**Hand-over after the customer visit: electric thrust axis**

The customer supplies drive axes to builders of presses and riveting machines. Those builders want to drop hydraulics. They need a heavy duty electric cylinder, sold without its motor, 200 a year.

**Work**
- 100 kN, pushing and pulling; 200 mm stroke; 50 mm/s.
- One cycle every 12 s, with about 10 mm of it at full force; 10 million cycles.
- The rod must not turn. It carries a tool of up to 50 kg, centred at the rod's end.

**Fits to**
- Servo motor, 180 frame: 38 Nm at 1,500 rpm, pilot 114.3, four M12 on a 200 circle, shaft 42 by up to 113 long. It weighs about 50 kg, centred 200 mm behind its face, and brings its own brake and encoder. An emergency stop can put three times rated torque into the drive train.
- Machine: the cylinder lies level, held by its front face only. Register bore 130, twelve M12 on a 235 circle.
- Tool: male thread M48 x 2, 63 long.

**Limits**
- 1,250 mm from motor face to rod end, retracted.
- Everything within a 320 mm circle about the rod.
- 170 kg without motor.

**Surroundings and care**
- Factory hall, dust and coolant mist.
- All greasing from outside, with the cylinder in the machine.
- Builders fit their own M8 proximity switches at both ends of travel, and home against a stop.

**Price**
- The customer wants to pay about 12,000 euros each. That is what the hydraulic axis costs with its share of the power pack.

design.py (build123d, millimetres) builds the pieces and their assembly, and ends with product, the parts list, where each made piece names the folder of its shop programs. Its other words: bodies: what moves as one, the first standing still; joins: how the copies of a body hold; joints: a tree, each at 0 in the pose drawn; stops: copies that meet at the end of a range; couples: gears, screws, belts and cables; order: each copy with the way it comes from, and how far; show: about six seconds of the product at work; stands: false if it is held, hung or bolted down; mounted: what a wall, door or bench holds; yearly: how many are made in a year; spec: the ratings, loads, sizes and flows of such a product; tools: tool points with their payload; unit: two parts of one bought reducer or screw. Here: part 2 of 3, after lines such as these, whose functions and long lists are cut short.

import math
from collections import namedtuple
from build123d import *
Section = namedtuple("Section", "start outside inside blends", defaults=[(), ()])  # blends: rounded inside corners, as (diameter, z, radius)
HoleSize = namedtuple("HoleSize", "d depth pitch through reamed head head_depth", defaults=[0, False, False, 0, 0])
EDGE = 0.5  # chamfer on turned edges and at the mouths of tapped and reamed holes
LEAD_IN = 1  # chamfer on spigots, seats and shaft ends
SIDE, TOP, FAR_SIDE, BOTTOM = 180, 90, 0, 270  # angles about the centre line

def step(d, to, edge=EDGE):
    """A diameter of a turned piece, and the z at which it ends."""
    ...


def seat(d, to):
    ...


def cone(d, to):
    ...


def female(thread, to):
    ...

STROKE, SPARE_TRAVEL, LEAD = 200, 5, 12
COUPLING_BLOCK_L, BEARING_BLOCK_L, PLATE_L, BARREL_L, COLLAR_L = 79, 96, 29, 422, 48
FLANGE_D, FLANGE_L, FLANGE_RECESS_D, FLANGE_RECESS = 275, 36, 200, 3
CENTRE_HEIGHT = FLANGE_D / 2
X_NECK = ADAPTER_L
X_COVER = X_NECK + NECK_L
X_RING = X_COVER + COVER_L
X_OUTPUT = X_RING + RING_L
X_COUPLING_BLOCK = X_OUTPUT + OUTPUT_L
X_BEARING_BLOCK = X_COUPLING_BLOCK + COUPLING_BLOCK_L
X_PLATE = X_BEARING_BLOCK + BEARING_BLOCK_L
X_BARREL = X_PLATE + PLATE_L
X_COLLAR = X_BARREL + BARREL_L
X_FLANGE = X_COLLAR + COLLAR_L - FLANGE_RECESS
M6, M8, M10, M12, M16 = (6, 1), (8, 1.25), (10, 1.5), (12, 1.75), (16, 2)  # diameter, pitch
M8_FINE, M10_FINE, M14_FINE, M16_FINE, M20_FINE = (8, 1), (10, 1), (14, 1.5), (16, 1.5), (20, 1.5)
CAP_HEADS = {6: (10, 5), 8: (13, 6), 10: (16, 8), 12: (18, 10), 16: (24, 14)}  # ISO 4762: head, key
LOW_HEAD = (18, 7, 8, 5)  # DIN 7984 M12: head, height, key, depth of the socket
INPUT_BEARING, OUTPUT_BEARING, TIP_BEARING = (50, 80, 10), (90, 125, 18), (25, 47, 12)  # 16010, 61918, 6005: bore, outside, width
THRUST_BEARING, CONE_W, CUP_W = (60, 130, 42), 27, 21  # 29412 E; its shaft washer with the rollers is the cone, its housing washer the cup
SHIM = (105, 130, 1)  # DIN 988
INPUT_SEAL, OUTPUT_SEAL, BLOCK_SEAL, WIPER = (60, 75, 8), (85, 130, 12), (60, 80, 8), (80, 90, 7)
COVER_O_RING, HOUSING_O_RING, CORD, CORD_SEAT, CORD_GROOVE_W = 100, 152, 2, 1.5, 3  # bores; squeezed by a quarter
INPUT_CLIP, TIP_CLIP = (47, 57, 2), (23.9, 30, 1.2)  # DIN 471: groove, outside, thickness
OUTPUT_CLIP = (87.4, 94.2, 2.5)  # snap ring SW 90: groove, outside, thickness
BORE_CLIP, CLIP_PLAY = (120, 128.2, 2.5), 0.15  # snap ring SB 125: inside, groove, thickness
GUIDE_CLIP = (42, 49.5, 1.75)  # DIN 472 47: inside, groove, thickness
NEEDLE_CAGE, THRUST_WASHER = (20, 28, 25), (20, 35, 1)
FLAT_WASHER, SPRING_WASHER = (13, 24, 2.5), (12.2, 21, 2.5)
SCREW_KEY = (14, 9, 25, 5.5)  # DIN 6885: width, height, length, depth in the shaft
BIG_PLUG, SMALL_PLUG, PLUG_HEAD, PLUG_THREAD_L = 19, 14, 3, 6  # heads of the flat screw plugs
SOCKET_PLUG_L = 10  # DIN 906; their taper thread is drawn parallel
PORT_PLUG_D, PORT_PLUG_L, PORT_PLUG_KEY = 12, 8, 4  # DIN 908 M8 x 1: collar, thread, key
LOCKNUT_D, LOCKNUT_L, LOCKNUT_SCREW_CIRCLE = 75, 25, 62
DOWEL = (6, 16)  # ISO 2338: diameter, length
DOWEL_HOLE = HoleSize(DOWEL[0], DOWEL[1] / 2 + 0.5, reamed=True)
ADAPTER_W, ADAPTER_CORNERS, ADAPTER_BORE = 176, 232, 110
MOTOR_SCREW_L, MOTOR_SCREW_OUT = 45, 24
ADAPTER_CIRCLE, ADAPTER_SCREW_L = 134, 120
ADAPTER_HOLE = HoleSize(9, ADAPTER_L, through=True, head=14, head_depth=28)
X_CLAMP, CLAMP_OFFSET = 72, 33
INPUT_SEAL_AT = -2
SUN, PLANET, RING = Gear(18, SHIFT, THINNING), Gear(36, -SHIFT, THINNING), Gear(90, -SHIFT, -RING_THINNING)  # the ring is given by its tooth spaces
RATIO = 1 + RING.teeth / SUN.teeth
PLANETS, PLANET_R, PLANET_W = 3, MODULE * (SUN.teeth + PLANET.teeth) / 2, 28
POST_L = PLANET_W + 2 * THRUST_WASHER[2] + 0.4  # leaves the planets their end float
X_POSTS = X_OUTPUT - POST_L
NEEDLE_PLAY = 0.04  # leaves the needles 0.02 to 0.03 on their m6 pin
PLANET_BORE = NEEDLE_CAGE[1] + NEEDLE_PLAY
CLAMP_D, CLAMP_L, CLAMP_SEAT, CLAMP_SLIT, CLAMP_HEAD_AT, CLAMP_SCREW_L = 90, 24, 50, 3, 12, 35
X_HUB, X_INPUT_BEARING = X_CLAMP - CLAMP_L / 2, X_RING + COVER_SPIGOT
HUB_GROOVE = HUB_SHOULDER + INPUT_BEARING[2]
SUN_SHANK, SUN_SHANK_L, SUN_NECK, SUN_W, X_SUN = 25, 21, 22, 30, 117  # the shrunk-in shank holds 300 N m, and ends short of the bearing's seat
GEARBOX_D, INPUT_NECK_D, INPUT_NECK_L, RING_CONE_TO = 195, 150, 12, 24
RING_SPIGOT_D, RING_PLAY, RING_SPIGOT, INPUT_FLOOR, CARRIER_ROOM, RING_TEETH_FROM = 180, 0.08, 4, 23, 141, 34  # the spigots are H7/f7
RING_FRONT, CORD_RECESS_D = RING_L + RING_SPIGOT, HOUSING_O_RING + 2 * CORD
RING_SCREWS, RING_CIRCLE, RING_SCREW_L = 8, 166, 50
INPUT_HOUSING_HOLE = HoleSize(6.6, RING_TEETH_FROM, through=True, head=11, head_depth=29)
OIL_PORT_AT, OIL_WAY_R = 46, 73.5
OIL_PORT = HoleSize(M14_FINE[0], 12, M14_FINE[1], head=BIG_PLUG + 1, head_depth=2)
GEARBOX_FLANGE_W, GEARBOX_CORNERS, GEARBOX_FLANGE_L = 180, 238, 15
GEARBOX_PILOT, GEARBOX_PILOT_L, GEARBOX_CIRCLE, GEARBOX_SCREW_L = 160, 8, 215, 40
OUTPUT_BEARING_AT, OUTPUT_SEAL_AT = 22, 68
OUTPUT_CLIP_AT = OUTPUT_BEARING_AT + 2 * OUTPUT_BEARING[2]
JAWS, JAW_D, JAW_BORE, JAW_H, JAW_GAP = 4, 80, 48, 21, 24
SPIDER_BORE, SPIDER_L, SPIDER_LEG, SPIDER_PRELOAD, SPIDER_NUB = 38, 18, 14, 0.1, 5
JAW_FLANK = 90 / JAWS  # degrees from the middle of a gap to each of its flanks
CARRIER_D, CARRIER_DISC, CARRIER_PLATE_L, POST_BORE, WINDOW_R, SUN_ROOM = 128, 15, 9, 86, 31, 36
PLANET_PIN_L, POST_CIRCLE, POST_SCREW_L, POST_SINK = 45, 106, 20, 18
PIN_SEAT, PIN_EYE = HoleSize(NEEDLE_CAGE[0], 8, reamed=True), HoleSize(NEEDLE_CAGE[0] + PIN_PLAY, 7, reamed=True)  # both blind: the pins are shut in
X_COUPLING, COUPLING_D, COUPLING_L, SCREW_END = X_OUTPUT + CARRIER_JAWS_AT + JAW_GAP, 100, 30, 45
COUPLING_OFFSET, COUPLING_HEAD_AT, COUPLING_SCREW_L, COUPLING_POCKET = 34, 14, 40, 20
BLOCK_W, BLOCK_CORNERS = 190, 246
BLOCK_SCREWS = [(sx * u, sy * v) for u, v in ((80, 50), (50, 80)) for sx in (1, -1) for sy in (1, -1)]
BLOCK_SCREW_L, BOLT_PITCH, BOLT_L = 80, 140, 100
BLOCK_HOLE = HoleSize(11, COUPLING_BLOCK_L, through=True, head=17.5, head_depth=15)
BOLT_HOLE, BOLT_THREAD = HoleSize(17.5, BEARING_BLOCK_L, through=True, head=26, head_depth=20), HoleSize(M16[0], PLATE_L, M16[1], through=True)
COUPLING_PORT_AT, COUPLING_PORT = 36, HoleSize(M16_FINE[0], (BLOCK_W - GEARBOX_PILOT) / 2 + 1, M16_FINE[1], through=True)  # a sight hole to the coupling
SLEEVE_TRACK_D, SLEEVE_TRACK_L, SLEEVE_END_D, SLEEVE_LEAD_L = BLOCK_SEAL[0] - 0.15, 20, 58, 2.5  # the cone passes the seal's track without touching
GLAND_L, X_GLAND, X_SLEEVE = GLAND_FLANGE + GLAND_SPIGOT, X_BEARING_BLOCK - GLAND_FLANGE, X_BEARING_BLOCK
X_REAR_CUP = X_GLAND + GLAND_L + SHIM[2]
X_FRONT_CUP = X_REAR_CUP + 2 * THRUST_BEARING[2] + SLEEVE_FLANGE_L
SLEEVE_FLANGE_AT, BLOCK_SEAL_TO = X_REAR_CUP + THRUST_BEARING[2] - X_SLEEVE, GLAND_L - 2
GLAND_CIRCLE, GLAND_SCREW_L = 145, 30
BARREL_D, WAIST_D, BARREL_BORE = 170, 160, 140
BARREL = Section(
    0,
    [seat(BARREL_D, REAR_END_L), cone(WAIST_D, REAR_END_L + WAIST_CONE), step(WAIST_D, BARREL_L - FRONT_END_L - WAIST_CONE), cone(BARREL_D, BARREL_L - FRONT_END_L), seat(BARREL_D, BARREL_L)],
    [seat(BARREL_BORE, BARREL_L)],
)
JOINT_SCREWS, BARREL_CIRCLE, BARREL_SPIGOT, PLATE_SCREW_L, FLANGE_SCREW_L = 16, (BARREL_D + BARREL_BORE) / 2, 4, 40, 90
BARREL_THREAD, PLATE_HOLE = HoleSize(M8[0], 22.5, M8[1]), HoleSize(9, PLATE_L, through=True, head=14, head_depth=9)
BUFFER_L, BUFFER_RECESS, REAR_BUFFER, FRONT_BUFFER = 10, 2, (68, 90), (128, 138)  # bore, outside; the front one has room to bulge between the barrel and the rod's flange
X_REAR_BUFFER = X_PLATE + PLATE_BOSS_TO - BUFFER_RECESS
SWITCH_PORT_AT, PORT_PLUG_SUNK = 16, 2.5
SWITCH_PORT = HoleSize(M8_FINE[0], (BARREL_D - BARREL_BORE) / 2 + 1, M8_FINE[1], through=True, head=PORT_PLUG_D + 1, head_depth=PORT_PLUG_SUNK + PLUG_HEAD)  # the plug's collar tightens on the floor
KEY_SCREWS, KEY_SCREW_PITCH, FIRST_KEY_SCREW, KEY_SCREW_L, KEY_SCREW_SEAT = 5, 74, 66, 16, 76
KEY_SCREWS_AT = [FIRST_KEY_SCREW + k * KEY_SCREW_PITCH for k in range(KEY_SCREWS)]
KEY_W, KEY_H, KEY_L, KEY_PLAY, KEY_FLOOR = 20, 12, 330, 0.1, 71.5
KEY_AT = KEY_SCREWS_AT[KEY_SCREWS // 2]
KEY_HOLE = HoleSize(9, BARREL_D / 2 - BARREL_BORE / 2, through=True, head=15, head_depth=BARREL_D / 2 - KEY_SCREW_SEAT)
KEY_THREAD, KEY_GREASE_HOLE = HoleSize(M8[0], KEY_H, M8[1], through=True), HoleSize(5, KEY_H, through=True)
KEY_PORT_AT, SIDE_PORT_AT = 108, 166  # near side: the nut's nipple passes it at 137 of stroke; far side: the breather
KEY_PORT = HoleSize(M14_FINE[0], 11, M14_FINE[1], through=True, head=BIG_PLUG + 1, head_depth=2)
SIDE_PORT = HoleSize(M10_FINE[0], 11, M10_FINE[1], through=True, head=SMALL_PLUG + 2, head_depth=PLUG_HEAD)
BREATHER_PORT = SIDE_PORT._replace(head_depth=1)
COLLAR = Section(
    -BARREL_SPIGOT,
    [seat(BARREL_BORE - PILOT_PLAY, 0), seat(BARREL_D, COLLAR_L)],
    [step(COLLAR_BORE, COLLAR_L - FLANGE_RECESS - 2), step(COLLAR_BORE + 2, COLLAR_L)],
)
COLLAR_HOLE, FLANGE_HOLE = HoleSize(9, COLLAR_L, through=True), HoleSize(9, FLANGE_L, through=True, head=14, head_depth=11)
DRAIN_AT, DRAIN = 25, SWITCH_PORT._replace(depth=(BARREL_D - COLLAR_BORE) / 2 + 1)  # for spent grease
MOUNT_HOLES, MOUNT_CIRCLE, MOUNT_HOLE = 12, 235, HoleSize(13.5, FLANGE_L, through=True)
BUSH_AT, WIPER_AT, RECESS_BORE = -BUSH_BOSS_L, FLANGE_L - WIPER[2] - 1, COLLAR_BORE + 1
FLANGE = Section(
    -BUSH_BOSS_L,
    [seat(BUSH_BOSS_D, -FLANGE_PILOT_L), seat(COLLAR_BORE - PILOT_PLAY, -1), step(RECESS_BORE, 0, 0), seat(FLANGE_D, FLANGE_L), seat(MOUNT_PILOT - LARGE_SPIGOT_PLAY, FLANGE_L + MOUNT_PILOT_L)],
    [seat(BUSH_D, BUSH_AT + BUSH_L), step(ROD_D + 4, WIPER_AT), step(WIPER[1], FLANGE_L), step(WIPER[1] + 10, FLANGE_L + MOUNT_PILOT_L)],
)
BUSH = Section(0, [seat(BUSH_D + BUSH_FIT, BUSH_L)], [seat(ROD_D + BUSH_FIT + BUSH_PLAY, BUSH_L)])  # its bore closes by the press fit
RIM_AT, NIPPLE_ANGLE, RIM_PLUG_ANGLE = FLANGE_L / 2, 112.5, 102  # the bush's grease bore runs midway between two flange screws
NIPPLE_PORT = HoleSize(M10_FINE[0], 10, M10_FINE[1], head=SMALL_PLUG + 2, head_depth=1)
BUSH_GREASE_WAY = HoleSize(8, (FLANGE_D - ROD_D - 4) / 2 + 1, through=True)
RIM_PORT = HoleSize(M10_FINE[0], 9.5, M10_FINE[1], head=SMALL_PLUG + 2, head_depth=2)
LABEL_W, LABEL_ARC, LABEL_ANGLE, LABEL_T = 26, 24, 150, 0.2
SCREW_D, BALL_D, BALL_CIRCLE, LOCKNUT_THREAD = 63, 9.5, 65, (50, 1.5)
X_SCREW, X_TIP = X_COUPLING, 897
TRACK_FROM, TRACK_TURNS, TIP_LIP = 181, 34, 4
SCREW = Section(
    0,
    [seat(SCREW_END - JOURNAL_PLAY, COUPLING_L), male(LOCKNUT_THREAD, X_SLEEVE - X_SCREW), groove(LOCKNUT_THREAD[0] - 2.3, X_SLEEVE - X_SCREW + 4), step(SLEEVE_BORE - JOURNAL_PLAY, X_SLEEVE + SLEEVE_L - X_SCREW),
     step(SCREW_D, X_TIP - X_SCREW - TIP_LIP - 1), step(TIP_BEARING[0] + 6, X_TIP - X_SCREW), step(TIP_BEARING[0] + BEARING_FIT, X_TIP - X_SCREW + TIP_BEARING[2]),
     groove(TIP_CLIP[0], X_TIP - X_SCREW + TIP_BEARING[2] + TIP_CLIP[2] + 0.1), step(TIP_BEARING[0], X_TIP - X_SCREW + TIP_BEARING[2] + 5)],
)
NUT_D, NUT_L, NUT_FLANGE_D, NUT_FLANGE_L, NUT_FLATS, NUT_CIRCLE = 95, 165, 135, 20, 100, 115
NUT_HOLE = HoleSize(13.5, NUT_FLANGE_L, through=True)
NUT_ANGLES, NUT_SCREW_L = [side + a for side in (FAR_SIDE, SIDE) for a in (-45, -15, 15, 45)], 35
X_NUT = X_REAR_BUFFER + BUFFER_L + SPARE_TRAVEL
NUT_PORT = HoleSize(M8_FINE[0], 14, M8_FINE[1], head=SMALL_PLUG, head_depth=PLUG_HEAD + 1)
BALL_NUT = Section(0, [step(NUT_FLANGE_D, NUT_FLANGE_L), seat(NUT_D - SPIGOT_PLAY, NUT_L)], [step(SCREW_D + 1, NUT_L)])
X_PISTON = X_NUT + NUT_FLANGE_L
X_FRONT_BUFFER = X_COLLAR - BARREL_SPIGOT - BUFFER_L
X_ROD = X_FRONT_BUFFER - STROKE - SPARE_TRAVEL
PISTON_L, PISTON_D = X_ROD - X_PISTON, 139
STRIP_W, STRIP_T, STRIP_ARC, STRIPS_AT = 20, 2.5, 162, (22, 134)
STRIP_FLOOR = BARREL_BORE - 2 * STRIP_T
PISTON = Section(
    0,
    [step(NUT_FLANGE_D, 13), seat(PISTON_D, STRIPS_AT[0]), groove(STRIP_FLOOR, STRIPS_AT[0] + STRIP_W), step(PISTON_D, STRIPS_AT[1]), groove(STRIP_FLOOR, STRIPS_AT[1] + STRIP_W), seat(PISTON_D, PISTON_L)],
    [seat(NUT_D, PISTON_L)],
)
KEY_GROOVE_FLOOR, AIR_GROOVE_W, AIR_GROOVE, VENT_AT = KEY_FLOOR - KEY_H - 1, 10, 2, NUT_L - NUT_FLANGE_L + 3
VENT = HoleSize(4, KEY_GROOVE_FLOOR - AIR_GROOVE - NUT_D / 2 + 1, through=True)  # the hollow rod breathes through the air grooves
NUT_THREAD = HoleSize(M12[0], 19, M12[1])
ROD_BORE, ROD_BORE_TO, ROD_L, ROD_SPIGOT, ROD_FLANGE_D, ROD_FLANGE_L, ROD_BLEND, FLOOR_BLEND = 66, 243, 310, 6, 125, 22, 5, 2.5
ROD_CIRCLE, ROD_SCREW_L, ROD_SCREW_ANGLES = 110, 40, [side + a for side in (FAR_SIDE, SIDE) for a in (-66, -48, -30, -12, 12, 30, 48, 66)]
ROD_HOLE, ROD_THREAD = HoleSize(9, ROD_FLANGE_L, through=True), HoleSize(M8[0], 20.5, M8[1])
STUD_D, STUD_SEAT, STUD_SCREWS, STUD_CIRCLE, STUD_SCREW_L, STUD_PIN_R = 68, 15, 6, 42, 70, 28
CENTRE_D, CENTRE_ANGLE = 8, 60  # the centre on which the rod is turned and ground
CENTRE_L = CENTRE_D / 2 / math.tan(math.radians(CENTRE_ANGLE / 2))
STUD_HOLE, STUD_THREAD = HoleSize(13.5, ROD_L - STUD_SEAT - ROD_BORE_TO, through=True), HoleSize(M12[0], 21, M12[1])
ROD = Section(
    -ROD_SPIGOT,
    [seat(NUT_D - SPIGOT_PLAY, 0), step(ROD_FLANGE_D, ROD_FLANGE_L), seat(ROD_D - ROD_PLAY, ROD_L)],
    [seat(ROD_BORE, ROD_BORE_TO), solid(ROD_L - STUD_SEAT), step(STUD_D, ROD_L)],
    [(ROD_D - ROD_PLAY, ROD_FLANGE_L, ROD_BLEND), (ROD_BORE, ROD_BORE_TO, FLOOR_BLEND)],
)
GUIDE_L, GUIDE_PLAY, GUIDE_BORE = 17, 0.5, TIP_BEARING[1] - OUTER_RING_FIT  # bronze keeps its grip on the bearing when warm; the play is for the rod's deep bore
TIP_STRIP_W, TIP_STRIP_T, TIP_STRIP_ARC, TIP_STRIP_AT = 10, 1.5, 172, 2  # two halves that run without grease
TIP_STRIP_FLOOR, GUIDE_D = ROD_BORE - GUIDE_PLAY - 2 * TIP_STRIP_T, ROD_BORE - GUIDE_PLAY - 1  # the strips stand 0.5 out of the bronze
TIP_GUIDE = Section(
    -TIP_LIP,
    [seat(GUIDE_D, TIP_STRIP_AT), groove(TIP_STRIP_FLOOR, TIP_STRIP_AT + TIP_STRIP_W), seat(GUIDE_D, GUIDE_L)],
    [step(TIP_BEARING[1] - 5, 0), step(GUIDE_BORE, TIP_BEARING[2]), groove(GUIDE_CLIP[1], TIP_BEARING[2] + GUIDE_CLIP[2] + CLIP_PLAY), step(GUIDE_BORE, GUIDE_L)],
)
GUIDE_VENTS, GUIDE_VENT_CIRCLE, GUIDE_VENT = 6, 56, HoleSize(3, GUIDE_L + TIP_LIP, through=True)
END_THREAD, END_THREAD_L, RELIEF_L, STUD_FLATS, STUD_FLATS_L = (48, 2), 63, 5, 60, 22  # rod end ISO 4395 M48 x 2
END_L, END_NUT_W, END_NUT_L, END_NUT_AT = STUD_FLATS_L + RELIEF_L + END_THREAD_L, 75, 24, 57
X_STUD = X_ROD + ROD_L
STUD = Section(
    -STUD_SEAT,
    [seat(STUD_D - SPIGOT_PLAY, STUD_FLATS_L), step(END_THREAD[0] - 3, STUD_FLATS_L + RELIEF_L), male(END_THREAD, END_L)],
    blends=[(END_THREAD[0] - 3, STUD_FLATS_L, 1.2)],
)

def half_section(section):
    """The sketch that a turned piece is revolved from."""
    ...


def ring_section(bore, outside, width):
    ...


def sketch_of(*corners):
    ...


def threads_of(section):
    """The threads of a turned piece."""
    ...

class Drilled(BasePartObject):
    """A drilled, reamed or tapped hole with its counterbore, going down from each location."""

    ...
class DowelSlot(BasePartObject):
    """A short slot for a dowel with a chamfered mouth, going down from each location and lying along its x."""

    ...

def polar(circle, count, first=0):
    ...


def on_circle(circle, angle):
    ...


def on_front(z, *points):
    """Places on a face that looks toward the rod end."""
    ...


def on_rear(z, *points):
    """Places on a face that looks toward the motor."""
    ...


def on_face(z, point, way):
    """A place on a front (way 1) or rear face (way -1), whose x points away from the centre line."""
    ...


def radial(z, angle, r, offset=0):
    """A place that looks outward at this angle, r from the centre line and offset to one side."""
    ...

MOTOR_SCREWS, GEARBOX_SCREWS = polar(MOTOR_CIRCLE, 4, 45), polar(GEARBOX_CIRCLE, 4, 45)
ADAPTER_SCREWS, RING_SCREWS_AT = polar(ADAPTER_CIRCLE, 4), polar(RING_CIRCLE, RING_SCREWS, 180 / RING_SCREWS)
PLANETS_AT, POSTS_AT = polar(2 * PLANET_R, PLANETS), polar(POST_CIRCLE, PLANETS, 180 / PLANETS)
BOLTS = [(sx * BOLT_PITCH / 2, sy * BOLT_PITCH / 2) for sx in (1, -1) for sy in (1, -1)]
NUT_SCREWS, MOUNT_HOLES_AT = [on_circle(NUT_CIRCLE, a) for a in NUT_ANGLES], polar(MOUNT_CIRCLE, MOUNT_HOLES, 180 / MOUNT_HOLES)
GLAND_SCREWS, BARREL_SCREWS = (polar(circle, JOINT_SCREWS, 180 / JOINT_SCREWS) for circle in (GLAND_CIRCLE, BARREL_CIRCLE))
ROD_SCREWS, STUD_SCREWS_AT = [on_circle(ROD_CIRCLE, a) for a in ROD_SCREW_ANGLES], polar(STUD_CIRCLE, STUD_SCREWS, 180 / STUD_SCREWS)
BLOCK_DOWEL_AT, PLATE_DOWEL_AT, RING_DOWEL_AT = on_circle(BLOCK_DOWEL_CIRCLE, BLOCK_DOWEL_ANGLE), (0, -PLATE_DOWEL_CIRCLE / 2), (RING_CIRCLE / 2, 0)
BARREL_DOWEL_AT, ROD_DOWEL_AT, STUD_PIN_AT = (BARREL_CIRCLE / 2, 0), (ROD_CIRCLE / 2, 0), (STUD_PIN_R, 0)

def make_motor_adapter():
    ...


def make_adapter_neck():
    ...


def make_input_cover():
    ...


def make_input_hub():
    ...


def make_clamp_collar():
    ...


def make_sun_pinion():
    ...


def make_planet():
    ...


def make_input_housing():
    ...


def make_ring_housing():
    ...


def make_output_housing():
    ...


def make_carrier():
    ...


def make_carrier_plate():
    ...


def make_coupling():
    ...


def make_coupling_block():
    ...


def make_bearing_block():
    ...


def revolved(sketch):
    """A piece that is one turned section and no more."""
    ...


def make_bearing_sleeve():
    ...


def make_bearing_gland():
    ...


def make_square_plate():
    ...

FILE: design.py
def make_barrel():
    with BuildPart() as barrel:
        revolve(half_section(BARREL), Axis.Z)
        with BuildSketch():
            Rectangle(KEY_W, 2 * KEY_FLOOR)
        extrude(amount=BARREL_L, mode=Mode.SUBTRACT)
        with Locations([radial(z, angle, BARREL_D / 2) for angle in (TOP, BOTTOM) for z in KEY_SCREWS_AT]):
            Drilled(KEY_HOLE)
        with Locations([radial(KEY_PORT_AT, angle, WAIST_D / 2) for angle in (TOP, BOTTOM)]):
            Drilled(KEY_PORT)
        with Locations(radial(SIDE_PORT_AT, SIDE, WAIST_D / 2)):
            Drilled(SIDE_PORT)
        with Locations(radial(SIDE_PORT_AT, FAR_SIDE, WAIST_D / 2)):
            Drilled(BREATHER_PORT)
        with Locations([radial(z, SIDE, BARREL_D / 2) for z in (SWITCH_PORT_AT, BARREL_L - SWITCH_PORT_AT)]):
            Drilled(SWITCH_PORT)
        with Locations(on_rear(0, *BARREL_SCREWS) + on_front(BARREL_L, *BARREL_SCREWS)):
            Drilled(BARREL_THREAD)
        with Locations(on_rear(0, BARREL_DOWEL_AT) + on_front(BARREL_L, BARREL_DOWEL_AT)):
            Drilled(DOWEL_HOLE)
    return barrel.part


def make_guide_key():
    """Its back lies on z = 0, its length along x."""
    with BuildPart() as key:
        Box(KEY_L, KEY_W - KEY_PLAY, KEY_H, align=(Align.CENTER, Align.CENTER, Align.MAX))
        chamfer(key.edges().filter_by(Axis.Z), 2 * LEAD_IN)
        with Locations([(KEY_AT - z, 0) for z in KEY_SCREWS_AT]):
            Drilled(KEY_THREAD)
        with Locations((KEY_AT - KEY_PORT_AT, 0)):
            Drilled(KEY_GREASE_HOLE)
    return key.part


def make_collar():
    with BuildPart() as collar:
        revolve(half_section(COLLAR), Axis.Z)
        with Locations(on_front(COLLAR_L, *BARREL_SCREWS)):
            Drilled(COLLAR_HOLE)
        with Locations(on_face(0, BARREL_DOWEL_AT, -1), on_face(COLLAR_L, BARREL_DOWEL_AT, 1)):
            DowelSlot()
        with Locations(radial(DRAIN_AT, SIDE, BARREL_D / 2)):
            Drilled(DRAIN)
    return collar.part


def make_front_flange():
    with BuildPart() as flange:
        revolve(half_section(FLANGE), Axis.Z)
        revolve(ring_section(RECESS_BORE, FLANGE_RECESS_D, FLANGE_RECESS), Axis.Z, mode=Mode.SUBTRACT)
        with Locations(on_rear(0, *MOUNT_HOLES_AT)):
            Drilled(MOUNT_HOLE)
        with Locations(radial(RIM_AT, NIPPLE_ANGLE, FLANGE_D / 2)):
            Drilled(NIPPLE_PORT)
            Drilled(BUSH_GREASE_WAY)
        with Locations(radial(RIM_AT, RIM_PLUG_ANGLE, FLANGE_D / 2)):
            Drilled(RIM_PORT)
        with Locations(on_front(FLANGE_L, *BARREL_SCREWS)):
            Drilled(FLANGE_HOLE)
        with Locations(on_rear(FLANGE_RECESS, BARREL_DOWEL_AT)):
            Drilled(DOWEL_HOLE)
    return flange.part


def make_rod_bush():
    return revolved(half_section(BUSH))


def make_rear_buffer():
    return revolved(ring_section(*REAR_BUFFER, BUFFER_L))


def make_front_buffer():
    return revolved(ring_section(*FRONT_BUFFER, BUFFER_L))


def make_piston():
    with BuildPart() as piston:
        revolve(half_section(PISTON), Axis.Z)
        with BuildSketch():
            for width, floor in ((KEY_W, KEY_GROOVE_FLOOR), (AIR_GROOVE_W, KEY_GROOVE_FLOOR - AIR_GROOVE)):
                with PolarLocations(floor, 2, TOP):
                    Rectangle(PISTON_D / 2, width, align=(Align.MIN, Align.CENTER))
        extrude(amount=PISTON_L, mode=Mode.SUBTRACT)
        with Locations(on_rear(0, *NUT_SCREWS)):
            Drilled(NUT_THREAD)
        with Locations(on_front(PISTON_L, *ROD_SCREWS)):
            Drilled(ROD_THREAD)
        with Locations(on_front(PISTON_L, ROD_DOWEL_AT)):
            Drilled(DOWEL_HOLE)
        with Locations([radial(VENT_AT, angle, KEY_GROOVE_FLOOR - AIR_GROOVE) for angle in (TOP, BOTTOM)]):
            Drilled(VENT)
    return piston.part


def make_rod():
    with BuildPart() as rod:
        revolve(half_section(ROD), Axis.Z)
        Box(2 * ROD_FLANGE_D, 2 * KEY_GROOVE_FLOOR, 2 * ROD_L, mode=Mode.INTERSECT)
        with Locations(on_front(ROD_FLANGE_L, *ROD_SCREWS)):
            Drilled(ROD_HOLE)
        with Locations(on_front(ROD_L - STUD_SEAT, *STUD_SCREWS_AT)):
            Drilled(STUD_HOLE)
        with Locations(on_rear(ROD_L - STUD_SEAT, (0, 0))):
            Cone(CENTRE_D / 2, 0, CENTRE_L, align=(Align.CENTER, Align.CENTER, Align.MIN), mode=Mode.SUBTRACT)
        with Locations(on_rear(0, ROD_DOWEL_AT) + on_front(ROD_L - STUD_SEAT, STUD_PIN_AT)):
            Drilled(DOWEL_HOLE)
    return rod.part


def make_rod_end_stud():
    with BuildPart() as stud:
        revolve(half_section(STUD), Axis.Z)
        with PolarLocations(STUD_FLATS / 2, 2):
            Box(STUD_D, STUD_D, STUD_FLATS_L, align=(Align.MIN, Align.CENTER, Align.MIN), mode=Mode.SUBTRACT)
        with Locations(on_rear(-STUD_SEAT, *STUD_SCREWS_AT)):
            Drilled(STUD_THREAD)
        with Locations(on_rear(-STUD_SEAT, STUD_PIN_AT)):
            Drilled(DOWEL_HOLE)
    return stud.part


def make_tip_guide():
    with BuildPart() as guide:
        revolve(half_section(TIP_GUIDE), Axis.Z)
        with Locations(on_front(GUIDE_L, *polar(GUIDE_VENT_CIRCLE, GUIDE_VENTS))):
            Drilled(GUIDE_VENT)
    return guide.part


# Bought parts


def make_ball_screw():
    with BuildPart() as screw:
        revolve(half_section(SCREW), Axis.Z)
        with BuildSketch(Plane((0, SCREW_END / 2 - SCREW_KEY[3], COUPLING_L / 2), x_dir=(0, 0, 1), z_dir=(0, 1, 0))):
            SlotOverall(SCREW_KEY[2], SCREW_KEY[0])
        extrude(amount=SCREW_KEY[1], mode=Mode.SUBTRACT)
        helix = Edge.make_helix(LEAD, LEAD, BALL_CIRCLE / 2)
        one_turn = Solid.sweep(Plane(helix @ 0, z_dir=helix % 0) * Face(Wire.make_circle(BALL_D / 2)), helix, is_frenet=True)
        with Locations([Pos(0, 0, TRACK_FROM + k * LEAD) * Rot(0, 0, TOP) for k in range(TRACK_TURNS)]):
            add(one_turn, mode=Mode.SUBTRACT)
    return screw.part


def make_ball_nut():
    # Its balls and their returns are left to its maker
    with BuildPart() as nut:
        revolve(half_section(BALL_NUT), Axis.Z)
        Box(NUT_FLANGE_D, NUT_FLATS, 2 * NUT_L, mode=Mode.INTERSECT)
        with Locations(on_rear(0, *NUT_SCREWS)):
            Drilled(NUT_HOLE)
        with Locations(radial(NUT_FLANGE_L / 2, SIDE, NUT_FLANGE_D / 2)):
            Drilled(NUT_PORT)
            Drilled(HoleSize(4, (NUT_FLANGE_D - SCREW_D) / 2, through=True))
    return nut.part


def make_inner_ring(bore, outside, width):
    return revolved(half_section(Section(0, [step(bore + 0.3 * (outside - bore), width, 0)], [step(bore, width, 0.6)])))


def make_outer_ring(bore, outside, width):
    """With the balls and their seals, which stand back from the faces."""
    land, seal = outside - 0.3 * (outside - bore), bore + 0.3 * (outside - bore) + 0.1
    return revolved(half_section(Section(0, [step(outside, width, 0.6)], [step(land, 1, 0), step(seal, width - 1, 0), step(land, width, 0)])))


def make_bearing_cup():
    # Its spherical race is drawn as a cone
    rim = THRUST_BEARING[1] / 2
    return revolved(sketch_of((43, 0), (rim - 1.5, 0), (rim, 1.5), (rim, CUP_W), (61, CUP_W), (43, 7)))


def make_bearing_cone():
    """With its rollers and cage; z = 0 is the back of its cup."""
    r, width = THRUST_BEARING[0] / 2, THRUST_BEARING[2]
    small_end = width - CONE_W
    return revolved(sketch_of((r, small_end + 1), (r + 1, small_end), (35, small_end), (38, 9), (43, 7.05), (61, CUP_W + 0.05), (61, 27), (56, 36), (56, width), (r + 1.5, width), (r, width - 1.5)))


def make_spider():
    """Eight legs on a ring; a nub on each keeps it midway between the hubs."""
    with BuildPart() as spider:
        with BuildSketch():
            with PolarLocations(0, JAWS, JAW_FLANK, 180):
                Rectangle(JAW_D, SPIDER_LEG + SPIDER_PRELOAD)
            Circle(JAW_BORE / 2 - 0.5)
            Circle(JAW_D / 2, mode=Mode.INTERSECT)
            Circle(SPIDER_BORE / 2, mode=Mode.SUBTRACT)
        extrude(amount=SPIDER_L / 2, both=True)
        with PolarLocations((JAW_D + JAW_BORE) / 4, 2 * JAWS, JAW_FLANK):
            Cylinder(SPIDER_NUB / 2, JAW_GAP - 0.2)
    return spider.part


def make_shaft_seal(bore, outside, width):
    """DIN 3760 A: case, web and lip."""
    r, rim = bore / 2, outside / 2
    return revolved(sketch_of((r, width - 2), (r + 1.5, 0), (rim - 0.6, 0), (rim, 0.6), (rim, width - 0.6), (rim - 0.6, width), (rim - 2, width), (rim - 2, 2), (r + 3.5, 2), (r + 3, width - 1), (r, width - 1)))


def make_wiper():
    bore, outside, width = WIPER
    r, rim = bore / 2, outside / 2
    return revolved(sketch_of((r + 1, 0), (rim - 0.6, 0), (rim, 0.6), (rim, width), (r + 3, width), (r + 1, width + 3), (r, width + 3), (r, width + 1), (r + 1, width - 2)))


def make_circlip(bore, outside, thickness):
    with BuildPart() as clip:
        with BuildSketch():
            Circle(outside / 2)
            Circle(bore / 2, mode=Mode.SUBTRACT)
            Rectangle(bore / 8, outside, align=(Align.CENTER, Align.MIN), mode=Mode.SUBTRACT)
            with PolarLocations((bore + outside) / 4, 2, TOP - 9, 36):
                Circle((outside - bore) / 10, mode=Mode.SUBTRACT)
        extrude(amount=thickness)
    return clip.part


def make_parallel_key(width, height, length, _):
    with BuildPart() as key:
        with BuildSketch():
            SlotOverall(length, width)
        extrude(amount=height)
    return key.part


def make_dowel(d, length):
    return revolved(half_section(Section(0, [step(d, length, 0.8)])))


def make_spring_washer():
    # Pressed flat
    with BuildPart() as washer:
        revolve(ring_section(*SPRING_WASHER), Axis.Z)
        with Locations(Rot(0, 15, 0)):
            Box(1, SPRING_WASHER[1], 4 * SPRING_WASHER[2], align=(Align.CENTER, Align.MIN, Align.CENTER), mode=Mode.SUBTRACT)
    return washer.part


def socketed(section, key, depth):
    """A turned fastener with a hexagon socket in its top."""
    with BuildPart() as fastener:
        revolve(half_section(section), Axis.Z)
        with BuildSketch(Plane.XY.offset(section.outside[-1].to)):
            RegularPolygon(key / 2, 6, major_radius=False)
        extrude(amount=-depth, mode=Mode.SUBTRACT)
    return fastener.part

def make_cap_screw(d, length):
    head, key = CAP_HEADS[d]
    return socketed(Section(-length, [step(d, 0, 0.6), step(head, 0.9 * d, 0), cone(head - 0.2 * d, d)]), key, 0.55 * d)


def make_low_cap_screw(d, length):
    head, height, key, depth = LOW_HEAD
    return socketed(Section(-length, [step(d, 0, 0.6), step(head, height - EDGE, 0), cone(head - 2 * EDGE, height)]), key, depth)


def make_knurled_cap_screw(d, length):
    with BuildPart() as screw:
        add(make_cap_screw(d, length))
        with BuildSketch(Plane.XY.offset(0.25 * d)):
            with PolarLocations(CAP_HEADS[d][0] / 2, 24):
                RegularPolygon(0.4, 4)
        extrude(amount=d, mode=Mode.SUBTRACT)
    return screw.part


def make_countersunk_screw(d, length):
    return socketed(Section(-length, [step(d, -0.62 * d, 0.8), cone(2.24 * d, 0)]), 5, 0.44 * d)


def make_set_screw(d, length):
    return socketed(Section(-length, [step(d, 0, 0.6)]), d / 2, 0.4 * min(length, 12))


def make_flat_plug(thread, head):
    return socketed(Section(-PLUG_THREAD_L, [step(thread[0], 0), step(head, PLUG_HEAD)]), thread[0] // 2 - 1, 4)


def make_port_plug():
    return socketed(Section(-PORT_PLUG_L, [step(M8_FINE[0], 0), step(PORT_PLUG_D, PLUG_HEAD)]), PORT_PLUG_KEY, 5)


def hexagon_fitting(thread, key, height, inside):
    """A threaded fitting with a spanner hexagon."""
    outside = [step(thread[0], 0), step(1.13 * key, PLUG_HEAD, 0)] + [step(key - 2, height)] * (height > PLUG_HEAD)
    with BuildPart() as fitting:
        revolve(half_section(Section(-PLUG_THREAD_L, outside, inside)), Axis.Z)
        with BuildSketch(Plane.XY.offset(-PLUG_THREAD_L)):
            RegularPolygon(key / 2, 6, major_radius=False)
        extrude(amount=PLUG_THREAD_L + height, mode=Mode.INTERSECT)
    return fitting.part


def make_grease_nipple(thread, key, height):
    """Funnel type, for a pointed nozzle."""
    return hexagon_fitting(thread, key, height, [step(2, height - 3, 0), cone(key - 4, height)])


def make_breather():
    # Its sintered disc is drawn as solid metal
    return hexagon_fitting(M10_FINE, 13, PLUG_HEAD + 1, [step(5, 1, 0)])


def make_o_ring(bore):
    with BuildPart() as ring:
        Torus((bore + CORD) / 2, CORD / 2)
    return ring.part


def make_locknut():
    """Slots for a hook spanner or socket in its rim, and the sockets of its three locking screws in its rear face."""
    with BuildPart() as nut:
        revolve(half_section(Section(0, [seat(LOCKNUT_D, LOCKNUT_L)], [female(LOCKNUT_THREAD, LOCKNUT_L)])), Axis.Z)
        with PolarLocations(LOCKNUT_D / 2, 4):
            Box(5, 6, 2 * LOCKNUT_L, mode=Mode.SUBTRACT)
        with BuildSketch():
            with PolarLocations(LOCKNUT_SCREW_CIRCLE / 2, 3, 45):
                RegularPolygon(1.5, 6, major_radius=False)
        extrude(amount=3, mode=Mode.SUBTRACT)
    return nut.part


def make_rod_end_nut():
    with BuildPart() as nut:
        with BuildSketch():
            RegularPolygon(END_NUT_W / 2, 6, major_radius=False)
        extrude(amount=END_NUT_L)
        corners = END_NUT_W / math.cos(math.radians(30))
        crown = [step(END_NUT_W - 2, 0, 0), cone(corners + 1, 4.5), step(corners + 1, END_NUT_L - 4.5, 0), cone(END_NUT_W - 2, END_NUT_L)]
        revolve(half_section(Section(0, crown, [seat(END_THREAD[0], END_NUT_L)])), Axis.Z, mode=Mode.INTERSECT)
    return nut.part


def make_arc_strip(bore, thickness, width, arc):
    """A strip that lies round the centre line, with its middle on +x."""
    with BuildPart() as strip:
        revolve(Rot(0, 0, -arc / 2) * ring_section(bore, bore + 2 * thickness, width), Axis.Z, revolution_arc=arc)
    return strip.part


CENTRE_LINE = Plane((0, 0, CENTRE_HEIGHT), x_dir=(0, 1, 0), z_dir=(1, 0, 0)).location


def at(x, point=(0, 0)):
    """The place of a piece whose z points toward the rod end."""
    return CENTRE_LINE * Pos(*point, x)


def reversed_at(x, point=(0, 0)):
    return at(x, point) * Rot(180, 0, 0)


def across(x, angle, r, offset=0):
    return CENTRE_LINE * radial(x, angle, r, offset)


X_PLANET = X_OUTPUT - (POST_L + PLANET_W) / 2
X_GEARBOX_FLANGE = X_COUPLING_BLOCK - GEARBOX_FLANGE_L
WASHER_T = FLAT_WASHER[2]

if __name__ == "__main__":
    planet, cage, thrust_washer = make_planet(), revolved(ring_section(NEEDLE_CAGE[0] + NEEDLE_PLAY, PLANET_BORE, NEEDLE_CAGE[2])), revolved(ring_section(THRUST_WASHER[0] + 0.1, *THRUST_WASHER[1:]))
    output_inner, output_outer = make_inner_ring(*OUTPUT_BEARING), make_outer_ring(*OUTPUT_BEARING)
    cup, bearing_cone, guide_key = make_bearing_cup(), make_bearing_cone(), make_guide_key()
    flat_washer, spring_washer = revolved(ring_section(*FLAT_WASHER)), make_spring_washer()
    big_plug, block_plug = make_flat_plug(M14_FINE, BIG_PLUG), make_set_screw(M16_FINE[0], SOCKET_PLUG_L)
    guide_strip = make_arc_strip(STRIP_FLOOR, STRIP_T - 0.04, STRIP_W, STRIP_ARC)
    dowel = make_dowel(*DOWEL)

    def copies(piece, places):
        return [place * piece for place in places]

    assembly = Compound(children=[
        at(X_BEARING_BLOCK) * make_bearing_block(),  # Bearing block-1
        at(X_REAR_CUP) * cup,  # Thrust bearing cup-1
        reversed_at(X_FRONT_CUP) * cup,  # Thrust bearing cup-2
        at(X_REAR_CUP) * bearing_cone,  # Thrust bearing cone-1
        reversed_at(X_FRONT_CUP) * bearing_cone,  # Thrust bearing cone-2
        at(X_SLEEVE) * make_bearing_sleeve(),  # Bearing sleeve-1
        at(X_GLAND + GLAND_L) * revolved(ring_section(*SHIM)),  # Bearing shim-1
        at(X_GLAND) * make_bearing_gland(),  # Bearing gland-1
        *copies(make_cap_screw(M8[0], GLAND_SCREW_L), [reversed_at(X_GLAND, p) for p in GLAND_SCREWS]),  # Gland screw
        reversed_at(X_GLAND + BLOCK_SEAL_TO) * make_shaft_seal(SLEEVE_TRACK_D, *BLOCK_SEAL[1:]),  # Block seal-1
        at(X_REAR_BUFFER) * make_rear_buffer(),  # Rear buffer-1
        at(X_PLATE) * make_square_plate(),  # Square plate-1
        *copies(dowel, [at(x - DOWEL[1] / 2, p) for x, p in ((X_PLATE, PLATE_DOWEL_AT), (X_BEARING_BLOCK, BLOCK_DOWEL_AT))]),  # Block dowel
        *copies(make_cap_screw(M16[0], BOLT_L), [reversed_at(X_BEARING_BLOCK + BOLT_HOLE.head_depth, p) for p in BOLTS]),  # Housing bolt
        at(X_BARREL) * make_barrel(),  # Barrel-1
        *copies(guide_key, [across(X_BARREL + KEY_AT, angle, KEY_FLOOR) for angle in (TOP, BOTTOM)]),  # Guide key
        *copies(make_cap_screw(M8[0], KEY_SCREW_L), [across(X_BARREL + z, angle, KEY_SCREW_SEAT) for angle in (TOP, BOTTOM) for z in KEY_SCREWS_AT]),  # Key screw
        *copies(make_cap_screw(M8[0], PLATE_SCREW_L), [reversed_at(X_PLATE + PLATE_HOLE.head_depth, p) for p in BARREL_SCREWS]),  # Plate screw
        *copies(dowel, [at(x - DOWEL[1] / 2, BARREL_DOWEL_AT) for x in (X_BARREL, X_COLLAR, X_COLLAR + COLLAR_L)]),  # Barrel dowel
        *copies(make_port_plug(), [across(x, SIDE, BARREL_D / 2 - SWITCH_PORT.head_depth) for x in (X_BARREL + SWITCH_PORT_AT, X_COLLAR - SWITCH_PORT_AT, X_COLLAR + DRAIN_AT)]),  # Port plug
        across(X_BARREL + KEY_PORT_AT, TOP, WAIST_D / 2 - KEY_PORT.head_depth) * big_plug,  # Large plug-1
        across(X_BARREL + SIDE_PORT_AT, SIDE, WAIST_D / 2 - SIDE_PORT.head_depth) * make_flat_plug(M10_FINE, SMALL_PLUG),  # Side plug-1
        across(X_BARREL + SIDE_PORT_AT, FAR_SIDE, WAIST_D / 2 - BREATHER_PORT.head_depth) * make_breather(),  # Breather-1
        at(X_COLLAR) * make_collar(),  # Collar-1
        at(X_FLANGE) * make_front_flange(),  # Front flange-1
        *copies(make_cap_screw(M8[0], FLANGE_SCREW_L), [at(X_FLANGE + FLANGE_L - FLANGE_HOLE.head_depth, p) for p in BARREL_SCREWS]),  # Flange screw
        at(X_FLANGE + BUSH_AT) * make_rod_bush(),  # Rod bush-1
        at(X_FRONT_BUFFER) * make_front_buffer(),  # Front buffer-1
        at(X_FLANGE + WIPER_AT) * make_wiper(),  # Wiper-1
        across(X_FLANGE + RIM_AT, NIPPLE_ANGLE, FLANGE_D / 2 - NIPPLE_PORT.head_depth) * make_grease_nipple(M10_FINE, 11, 7),  # Flange nipple-1
        across(X_FLANGE + RIM_AT, RIM_PLUG_ANGLE, FLANGE_D / 2 - RIM_PORT.head_depth) * make_flat_plug(M10_FINE, SMALL_PLUG),  # Rim plug-1
        at(X_FLANGE + RIM_AT - LABEL_W / 2) * Rot(0, 0, LABEL_ANGLE) * make_arc_strip(FLANGE_D, LABEL_T, LABEL_W, LABEL_ARC),  # Rating label-1
        at(X_SCREW) * make_ball_screw(),  # Ball screw-1
        at(X_SLEEVE - LOCKNUT_L) * make_locknut(),  # Locknut-1
        at(X_TIP) * make_inner_ring(*TIP_BEARING),  # Tip bearing inner-1
        at(X_TIP) * make_outer_ring(*TIP_BEARING),  # Tip bearing outer-1
        at(X_TIP) * make_tip_guide(),  # Tip guide-1
        *copies(make_arc_strip(TIP_STRIP_FLOOR, TIP_STRIP_T, TIP_STRIP_W, TIP_STRIP_ARC), [at(X_TIP + TIP_STRIP_AT) * Rot(0, 0, angle) for angle in (SIDE, FAR_SIDE)]),  # Tip strip
        at(X_TIP + TIP_BEARING[2]) * make_circlip(*TIP_CLIP),  # Tip circlip-1
        at(X_TIP + TIP_BEARING[2]) * make_circlip(*GUIDE_CLIP),  # Guide circlip-1
        at(X_NUT) * make_ball_nut(),  # Ball nut-1
        across(X_NUT + NUT_FLANGE_L / 2, SIDE, NUT_FLANGE_D / 2 - NUT_PORT.head_depth) * make_grease_nipple(M8_FINE, 9, PLUG_HEAD),  # Nut nipple-1
        *copies(make_low_cap_screw(M12[0], NUT_SCREW_L), [reversed_at(X_NUT, p) for p in NUT_SCREWS]),  # Nut screw
        at(X_PISTON) * make_piston(),  # Piston-1
        *copies(guide_strip, [at(X_PISTON + z) * Rot(0, 0, angle) for angle in (SIDE, FAR_SIDE) for z in STRIPS_AT]),  # Guide strip
        at(X_ROD) * make_rod(),  # Rod-1
        *copies(make_cap_screw(M8[0], ROD_SCREW_L), [at(X_ROD + ROD_FLANGE_L, p) for p in ROD_SCREWS]),  # Rod screw
        at(X_ROD - DOWEL[1] / 2, ROD_DOWEL_AT) * dowel,  # Rod dowel-1
        at(X_STUD) * make_rod_end_stud(),  # Rod end stud-1
        *copies(make_cap_screw(M12[0], STUD_SCREW_L), [reversed_at(X_ROD + ROD_BORE_TO, p) for p in STUD_SCREWS_AT]),  # Stud screw
        at(X_STUD - STUD_SEAT - DOWEL[1] / 2, STUD_PIN_AT) * dowel,  # Stud pin-1
        at(X_STUD + END_NUT_AT) * make_rod_end_nut(),  # Rod end nut-1
        across(X_SCREW + COUPLING_L / 2, TOP, SCREW_END / 2 - SCREW_KEY[3]) * make_parallel_key(*SCREW_KEY),  # Screw key-1
        at(X_COUPLING) * make_coupling(),  # Coupling-1
        across(X_COUPLING + COUPLING_L / 2, SIDE, COUPLING_HEAD_AT, COUPLING_OFFSET) * make_cap_screw(M12[0], COUPLING_SCREW_L),  # Coupling screw-1
        at(X_COUPLING - JAW_GAP / 2) * make_spider(),  # Spider-1
        at(X_COUPLING_BLOCK) * make_coupling_block(),  # Coupling block-1
        *copies(make_cap_screw(M10[0], BLOCK_SCREW_L), [reversed_at(X_COUPLING_BLOCK + BLOCK_HOLE.head_depth, p) for p in BLOCK_SCREWS]),  # Block screw
        *copies(block_plug, [across(x, SIDE, BLOCK_W / 2) for x in (X_COUPLING_BLOCK + COUPLING_PORT_AT, X_BEARING_BLOCK + BEARING_BLOCK_L / 2)]),  # Block plug
        at(X_OUTPUT) * make_output_housing(),  # Output housing-1
        *copies(output_outer, [at(X_OUTPUT + OUTPUT_BEARING_AT + k * OUTPUT_BEARING[2]) for k in range(2)]),  # Output bearing outer
        *copies(output_inner, [at(X_OUTPUT + OUTPUT_BEARING_AT + k * OUTPUT_BEARING[2]) for k in range(2)]),  # Output bearing inner
        at(X_OUTPUT + OUTPUT_CLIP_AT) * make_circlip(*BORE_CLIP),  # Bore circlip-1
        at(X_OUTPUT + OUTPUT_CLIP_AT) * make_circlip(*OUTPUT_CLIP),  # Output circlip-1
        reversed_at(X_OUTPUT + OUTPUT_SEAL_AT + OUTPUT_SEAL[2]) * make_shaft_seal(*OUTPUT_SEAL),  # Output seal-1
        at(X_OUTPUT) * make_carrier(),  # Carrier-1
        *copies(make_dowel(NEEDLE_CAGE[0], PLANET_PIN_L), [at(X_OUTPUT + PIN_SEAT.depth - PLANET_PIN_L, p) for p in PLANETS_AT]),  # Planet pin
        *copies(thrust_washer, [at(x, p) for x in (X_OUTPUT - THRUST_WASHER[2], X_POSTS) for p in PLANETS_AT]),  # Thrust washer
        *copies(planet, [at(X_PLANET, p) * Rot(0, 0, 180 / PLANET.teeth) for p in PLANETS_AT]),  # Planet
        *copies(cage, [at(X_PLANET + (PLANET_W - NEEDLE_CAGE[2]) / 2, p) for p in PLANETS_AT]),  # Needle cage
        at(X_POSTS - CARRIER_PLATE_L) * make_carrier_plate(),  # Carrier plate-1
        *copies(make_countersunk_screw(M8[0], POST_SCREW_L), [reversed_at(X_POSTS - CARRIER_PLATE_L, p) for p in POSTS_AT]),  # Carrier screw
        at(X_RING) * make_ring_housing(),  # Ring housing-1
        at(X_RING) * make_input_housing(),  # Input housing-1
        *copies(make_o_ring(HOUSING_O_RING), [at(X_RING + RING_FRONT + CORD_SEAT / 2), at(X_RING + RING_TEETH_FROM - CORD_SEAT / 2)]),  # Housing O-ring
        *copies(dowel, [at(X_RING + z - DOWEL[1] / 2, RING_DOWEL_AT) for z in (RING_FRONT, RING_TEETH_FROM)]),  # Ring dowel
        *copies(make_cap_screw(M6[0], RING_SCREW_L), [reversed_at(X_RING + INPUT_HOUSING_HOLE.head_depth, p) for p in RING_SCREWS_AT]),  # Ring screw
        across(X_RING + OIL_PORT_AT, TOP, GEARBOX_D / 2 - OIL_PORT.head_depth) * big_plug,  # Large plug-2
        across(X_BARREL + KEY_PORT_AT, BOTTOM, WAIST_D / 2 - KEY_PORT.head_depth) * big_plug,  # Large plug-3
        *copies(flat_washer, [reversed_at(x, p) for x, places in ((X_GEARBOX_FLANGE, GEARBOX_SCREWS), (0, MOTOR_SCREWS)) for p in places]),  # Washer
        *copies(spring_washer, [reversed_at(x - WASHER_T, p) for x, places in ((X_GEARBOX_FLANGE, GEARBOX_SCREWS), (0, MOTOR_SCREWS)) for p in places]),  # Spring washer
        *copies(make_knurled_cap_screw(M12[0], GEARBOX_SCREW_L), [reversed_at(X_GEARBOX_FLANGE - WASHER_T - SPRING_WASHER[2], p) for p in GEARBOX_SCREWS]),  # Gearbox screw
        at(X_HUB) * make_input_hub(),  # Input hub-1
        at(X_SUN) * make_sun_pinion(),  # Sun pinion-1
        at(X_INPUT_BEARING) * make_inner_ring(*INPUT_BEARING),  # Input bearing inner-1
        at(X_INPUT_BEARING) * make_outer_ring(*INPUT_BEARING),  # Input bearing outer-1
        *copies(make_circlip(*INPUT_CLIP), [at(X_HUB + HUB_GROOVE), reversed_at(X_HUB)]),  # Input circlip
        at(X_COVER) * make_input_cover(),  # Input cover-1
        at(X_RING - CORD_SEAT / 2) * make_o_ring(COVER_O_RING),  # Cover O-ring-1
        at(X_COVER + INPUT_SEAL_AT) * make_shaft_seal(*INPUT_SEAL),  # Input seal-1
        at(X_HUB) * make_clamp_collar(),  # Clamp collar-1
        across(X_CLAMP, SIDE, CLAMP_HEAD_AT, -CLAMP_OFFSET) * make_cap_screw(M10[0], CLAMP_SCREW_L),  # Clamp screw-1
        at(X_NECK) * make_adapter_neck(),  # Adapter neck-1
        at(0) * make_motor_adapter(),  # Motor adapter-1
        *copies(make_cap_screw(M8[0], ADAPTER_SCREW_L), [reversed_at(ADAPTER_HOLE.head_depth, p) for p in ADAPTER_SCREWS]),  # Adapter screw
        across(X_CLAMP, SIDE, ADAPTER_W / 2, -CLAMP_OFFSET) * make_set_screw(M20_FINE[0], SOCKET_PLUG_L),  # Access plug-1
        *copies(make_cap_screw(M12[0], MOTOR_SCREW_L), [reversed_at(-MOTOR_SCREW_OUT, p) for p in MOTOR_SCREWS]),  # Motor screw
    ])


def made(name, material, finish, section=None):
    piece = {"folder": name.lower().replace(" ", "_"), "material": material, "finish": finish}
    return {name: piece | ({"threads": threads_of(section)} if section else {})}


def bought(name, sold_as, finish="steel", material="steel", **more):
    return {name: {"bought": sold_as, "finish": finish, "material": material, **more}}


def standard(name, size, finish="blackened steel"):
    return {name: {"bought": size, "finish": finish}}


def threaded(thread, length, is_male=True):
    return [{"male": is_male, "d": thread[0], "pitch": thread[1], "from": [0, 0, 0], "to": [0, 0, -length if is_male else length]}]


def each(name, *numbers):
    """Copies 1 to n of a piece, or those from the first number to the second."""
    first, last = numbers if len(numbers) == 2 else (1, *numbers)
    return [f"{name}-{k}" for k in range(first, last + 1)]


def put(what, way=None, travel=0):
    return {"put": what if isinstance(what, list) else [what]} | ({"from": way, "travel": travel} if way else {})


def outward(angle):
    return [0, *on_circle(2, angle)]


def input_angle(stroke):
    """How far the motor turns the input hub for this much stroke."""
    return -360 * RATIO * stroke / LEAD


def on_axis(x, point=(0, 0)):
    return [x, point[0], CENTRE_HEIGHT + point[1]]


FRONT, REAR = [1, 0, 0], [-1, 0, 0]
ENAMEL, SATIN, NICKEL, BLACK = "#aa9e8c paint", "#bfac98 paint", "#b3a08a nickel", "#1a1a1c anodised"
C45, ALLOY_STEEL, GEAR_STEEL, S355, ALUMINIUM = "steel C45", "alloy steel 42CrMo4", "case-hardening steel 16MnCr5", "structural steel S355", "aluminium 6061-T6"
NUT_PORT_THREAD = {"male": False, "d": NUT_PORT.d, "pitch": NUT_PORT.pitch, "from": [NUT_PORT.head_depth - NUT_FLANGE_D / 2, 0, NUT_FLANGE_L / 2], "to": [NUT_PORT.depth - NUT_FLANGE_D / 2, 0, NUT_FLANGE_L / 2]}
BALL_SCREW_SET = "high-load ball screw 63 x 12 with flanged nut, 10 turns, Ca 250 kN, ground, ends machined"
THRUST_BEARING_SET = "spherical roller thrust bearing 29412 E, 60 x 130 x 42"
DOWEL_SIZE = "ISO2338 %dx%d" % DOWEL

product = {
    "name": "Heavy duty electric cylinder, 100 kN",
    "yearly": 200,
    "pieces": {
        **made("Motor adapter", ALUMINIUM, BLACK),
        **made("Adapter neck", ALUMINIUM, BLACK),
        **made("Input cover", ALUMINIUM, BLACK),
        **made("Input hub", ALLOY_STEEL, "steel"),
        **made("Clamp collar", C45, "blackened steel"),
        **made("Sun pinion", GEAR_STEEL, "steel"),
        **made("Planet", GEAR_STEEL, "steel"),
        **made("Input housing", C45, SATIN),
        **made("Ring housing", ALLOY_STEEL, SATIN),
        **made("Output housing", C45, SATIN),
        **made("Carrier", ALLOY_STEEL, "steel"),
        **made("Carrier plate", C45, "steel"),
        **made("Coupling", ALLOY_STEEL, "steel"),
        **made("Coupling block", C45, ENAMEL),
        **made("Bearing block", C45, ENAMEL),
        **made("Bearing sleeve", ALLOY_STEEL, "steel"),
        **made("Bearing gland", C45, "steel"),
        **made("Square plate", S355, ENAMEL),
        **made("Barrel", S355, ENAMEL),
        **made("Guide key", ALLOY_STEEL, "steel"),
        **made("Collar", C45, ENAMEL),
        **made("Front flange", C45, NICKEL),
        **made("Rod bush", "phosphor bronze", "bronze"),
        **made("Rear buffer", "rubber NBR", "black rubber"),
        **made("Front buffer", "rubber NBR", "black rubber"),
        **made("Piston", C45, "steel"),
        **made("Rod", C45, "chrome"),
        **made("Rod end stud", ALLOY_STEEL, "blackened steel", STUD),
        **made("Tip guide", "phosphor bronze", "bronze"),
        **bought("Ball screw", BALL_SCREW_SET, grams=11400, threads=threads_of(SCREW)),
        **bought("Ball nut", BALL_SCREW_SET, grams=5500, threads=[NUT_PORT_THREAD]),
        **bought("Thrust bearing cup", THRUST_BEARING_SET, grams=850),
        **bought("Thrust bearing cone", THRUST_BEARING_SET, grams=1750),
        **bought("Bearing shim", "shim ring DIN 988 105x130x1, chosen for the preload"),
        **bought("Spider", "spider for a backlash-free jaw coupling, size 38, 64 Shore D", "green plastic", "TPU"),
        **bought("Output bearing outer", "ball bearing 61918, 90 x 125 x 18", grams=400),
        **bought("Output bearing inner", "ball bearing 61918, 90 x 125 x 18", grams=190),
        **bought("Input bearing outer", "ball bearing 16010 C3, 50 x 80 x 10", grams=120),
        **bought("Input bearing inner", "ball bearing 16010 C3, 50 x 80 x 10", grams=60),
        **standard("Tip bearing outer", "BEARING 6005", "steel"),
        **standard("Tip bearing inner", "BEARING 6005", "steel"),
        **bought("Needle cage", "needle roller bearing K20x28x25", grams=36),
        **bought("Thrust washer", "hardened thrust washer AS2035, 20 x 35 x 1"),
        **bought("Planet pin", "hardened and ground dowel pin ISO 8734 20x45"),
        **bought("Locknut", "precision locknut M50x1.5, 75 x 25, with three axial locking screws", "blackened steel", threads=threaded(LOCKNUT_THREAD, LOCKNUT_L, False)),
        **bought("Rod end nut", "hexagon thin nut ISO 8675 M48x2", "blackened steel", threads=threaded(END_THREAD, END_NUT_L, False)),
        **bought("Input seal", "shaft seal DIN 3760 A 60x75x8", "black rubber", "rubber NBR"),
        **bought("Output seal", "shaft seal DIN 3760 A 85x130x12", "black rubber", "rubber NBR"),
        **bought("Block seal", "shaft seal DIN 3760 A 60x80x8", "black rubber", "rubber NBR"),
        **bought("Wiper", "metal-cased polyurethane rod wiper 80x90x7/10", "blue plastic", "TPU"),
        **standard("Cover O-ring", f"ORING {COVER_O_RING}x{CORD}", "black rubber"),
        **standard("Housing O-ring", f"ORING {HOUSING_O_RING}x{CORD}", "black rubber"),
        **bought("Guide strip", "filled PTFE guide strip 20 x 2.5, cut to length", "brown plastic", "PTFE"),
        **bought("Tip strip", "filled PTFE guide strip 10 x 1.5, cut to length", "brown plastic", "PTFE"),
        **bought("Input circlip", "circlip DIN 471 50x2", "blackened steel", "spring steel", flexible=True),
        **bought("Output circlip", "circlip for shafts SW 90, 2.5 thick", "blackened steel", "spring steel", flexible=True),
        **bought("Tip circlip", "circlip DIN 471 25x1.2", "blackened steel", "spring steel", flexible=True),
        **bought("Guide circlip", "circlip DIN 472 47x1.75", "blackened steel", "spring steel", flexible=True),
        **bought("Bore circlip", "circlip for bores SB 125, 2.5 thick", "blackened steel", "spring steel", flexible=True),
        **bought("Screw key", "parallel key DIN 6885 A 14x9x25"),
        **bought("Port plug", "screw plug with collar DIN 908 M8x1", "zinc steel", threads=threaded(M8_FINE, PORT_PLUG_L)),
        **bought("Large plug", "flat head screw plug M14x1.5, short thread, with sealing ring", "zinc steel", threads=threaded(M14_FINE, PLUG_THREAD_L)),
        **bought("Rim plug", "flat head screw plug M10x1, short thread", "zinc steel", threads=threaded(M10_FINE, PLUG_THREAD_L)),
        **bought("Side plug", "flat head screw plug M10x1, short thread, with sealing ring", "zinc steel", threads=threaded(M10_FINE, PLUG_THREAD_L)),
        **bought("Breather", "flat breather plug M10x1 with sintered bronze filter", "brass", "brass", threads=threaded(M10_FINE, PLUG_THREAD_L)),
        **bought("Block plug", "socket plug DIN 906 M16x1.5", "zinc steel", threads=threaded(M16_FINE, SOCKET_PLUG_L)),
        **bought("Access plug", "socket plug DIN 906 M20x1.5", "blackened steel", threads=threaded(M20_FINE, SOCKET_PLUG_L)),
        **bought("Flange nipple", "funnel grease nipple M10x1", "zinc steel", threads=threaded(M10_FINE, PLUG_THREAD_L)),
        **bought("Nut nipple", "flush funnel grease nipple M8x1", "zinc steel", threads=threaded(M8_FINE, PLUG_THREAD_L)),
        **bought("Rating label", "self-adhesive polyester label, blank", "white plastic", "PET"),
        **bought("Spring washer", "spring lock washer DIN 127 M12", "blackened steel", "spring steel"),
        **standard("Washer", "ISO7089 M12"),
        **standard("Block dowel", DOWEL_SIZE, "steel"),
        **standard("Ring dowel", DOWEL_SIZE, "steel"),
        **standard("Barrel dowel", DOWEL_SIZE, "steel"),
        **standard("Rod dowel", DOWEL_SIZE, "steel"),
        **standard("Stud pin", DOWEL_SIZE, "steel"),
        **standard("Housing bolt", f"ISO4762 M16x{BOLT_L}"),
        **standard("Block screw", f"ISO4762 M10x{BLOCK_SCREW_L}"),
        **standard("Key screw", f"ISO4762 M8x{KEY_SCREW_L}", "stainless steel"),
        **bought("Nut screw", f"low head socket cap screw DIN 7984 M12x{NUT_SCREW_L}, class 10.9", "blackened steel", threads=threaded(M12, NUT_SCREW_L)),
        **standard("Gearbox screw", f"ISO4762 M12x{GEARBOX_SCREW_L}"),
        **standard("Ring screw", f"ISO4762 M6x{RING_SCREW_L}", "zinc steel"),
        **standard("Carrier screw", f"ISO10642 M8x{POST_SCREW_L}"),
        **standard("Clamp screw", f"ISO4762 M10x{CLAMP_SCREW_L}"),
        **standard("Adapter screw", f"ISO4762 M8x{ADAPTER_SCREW_L}"),
        **standard("Motor screw", f"ISO4762 M12x{MOTOR_SCREW_L}"),
        **standard("Gland screw", f"ISO4762 M8x{GLAND_SCREW_L}"),
        **standard("Plate screw", f"ISO4762 M8x{PLATE_SCREW_L}"),
        **standard("Flange screw", f"ISO4762 M8x{FLANGE_SCREW_L}"),
        **standard("Rod screw", f"ISO4762 M8x{ROD_SCREW_L}"),
        **standard("Stud screw", f"ISO4762 M12x{STUD_SCREW_L}"),
        **standard("Coupling screw", f"ISO4762 M12x{COUPLING_SCREW_L}"),
    },
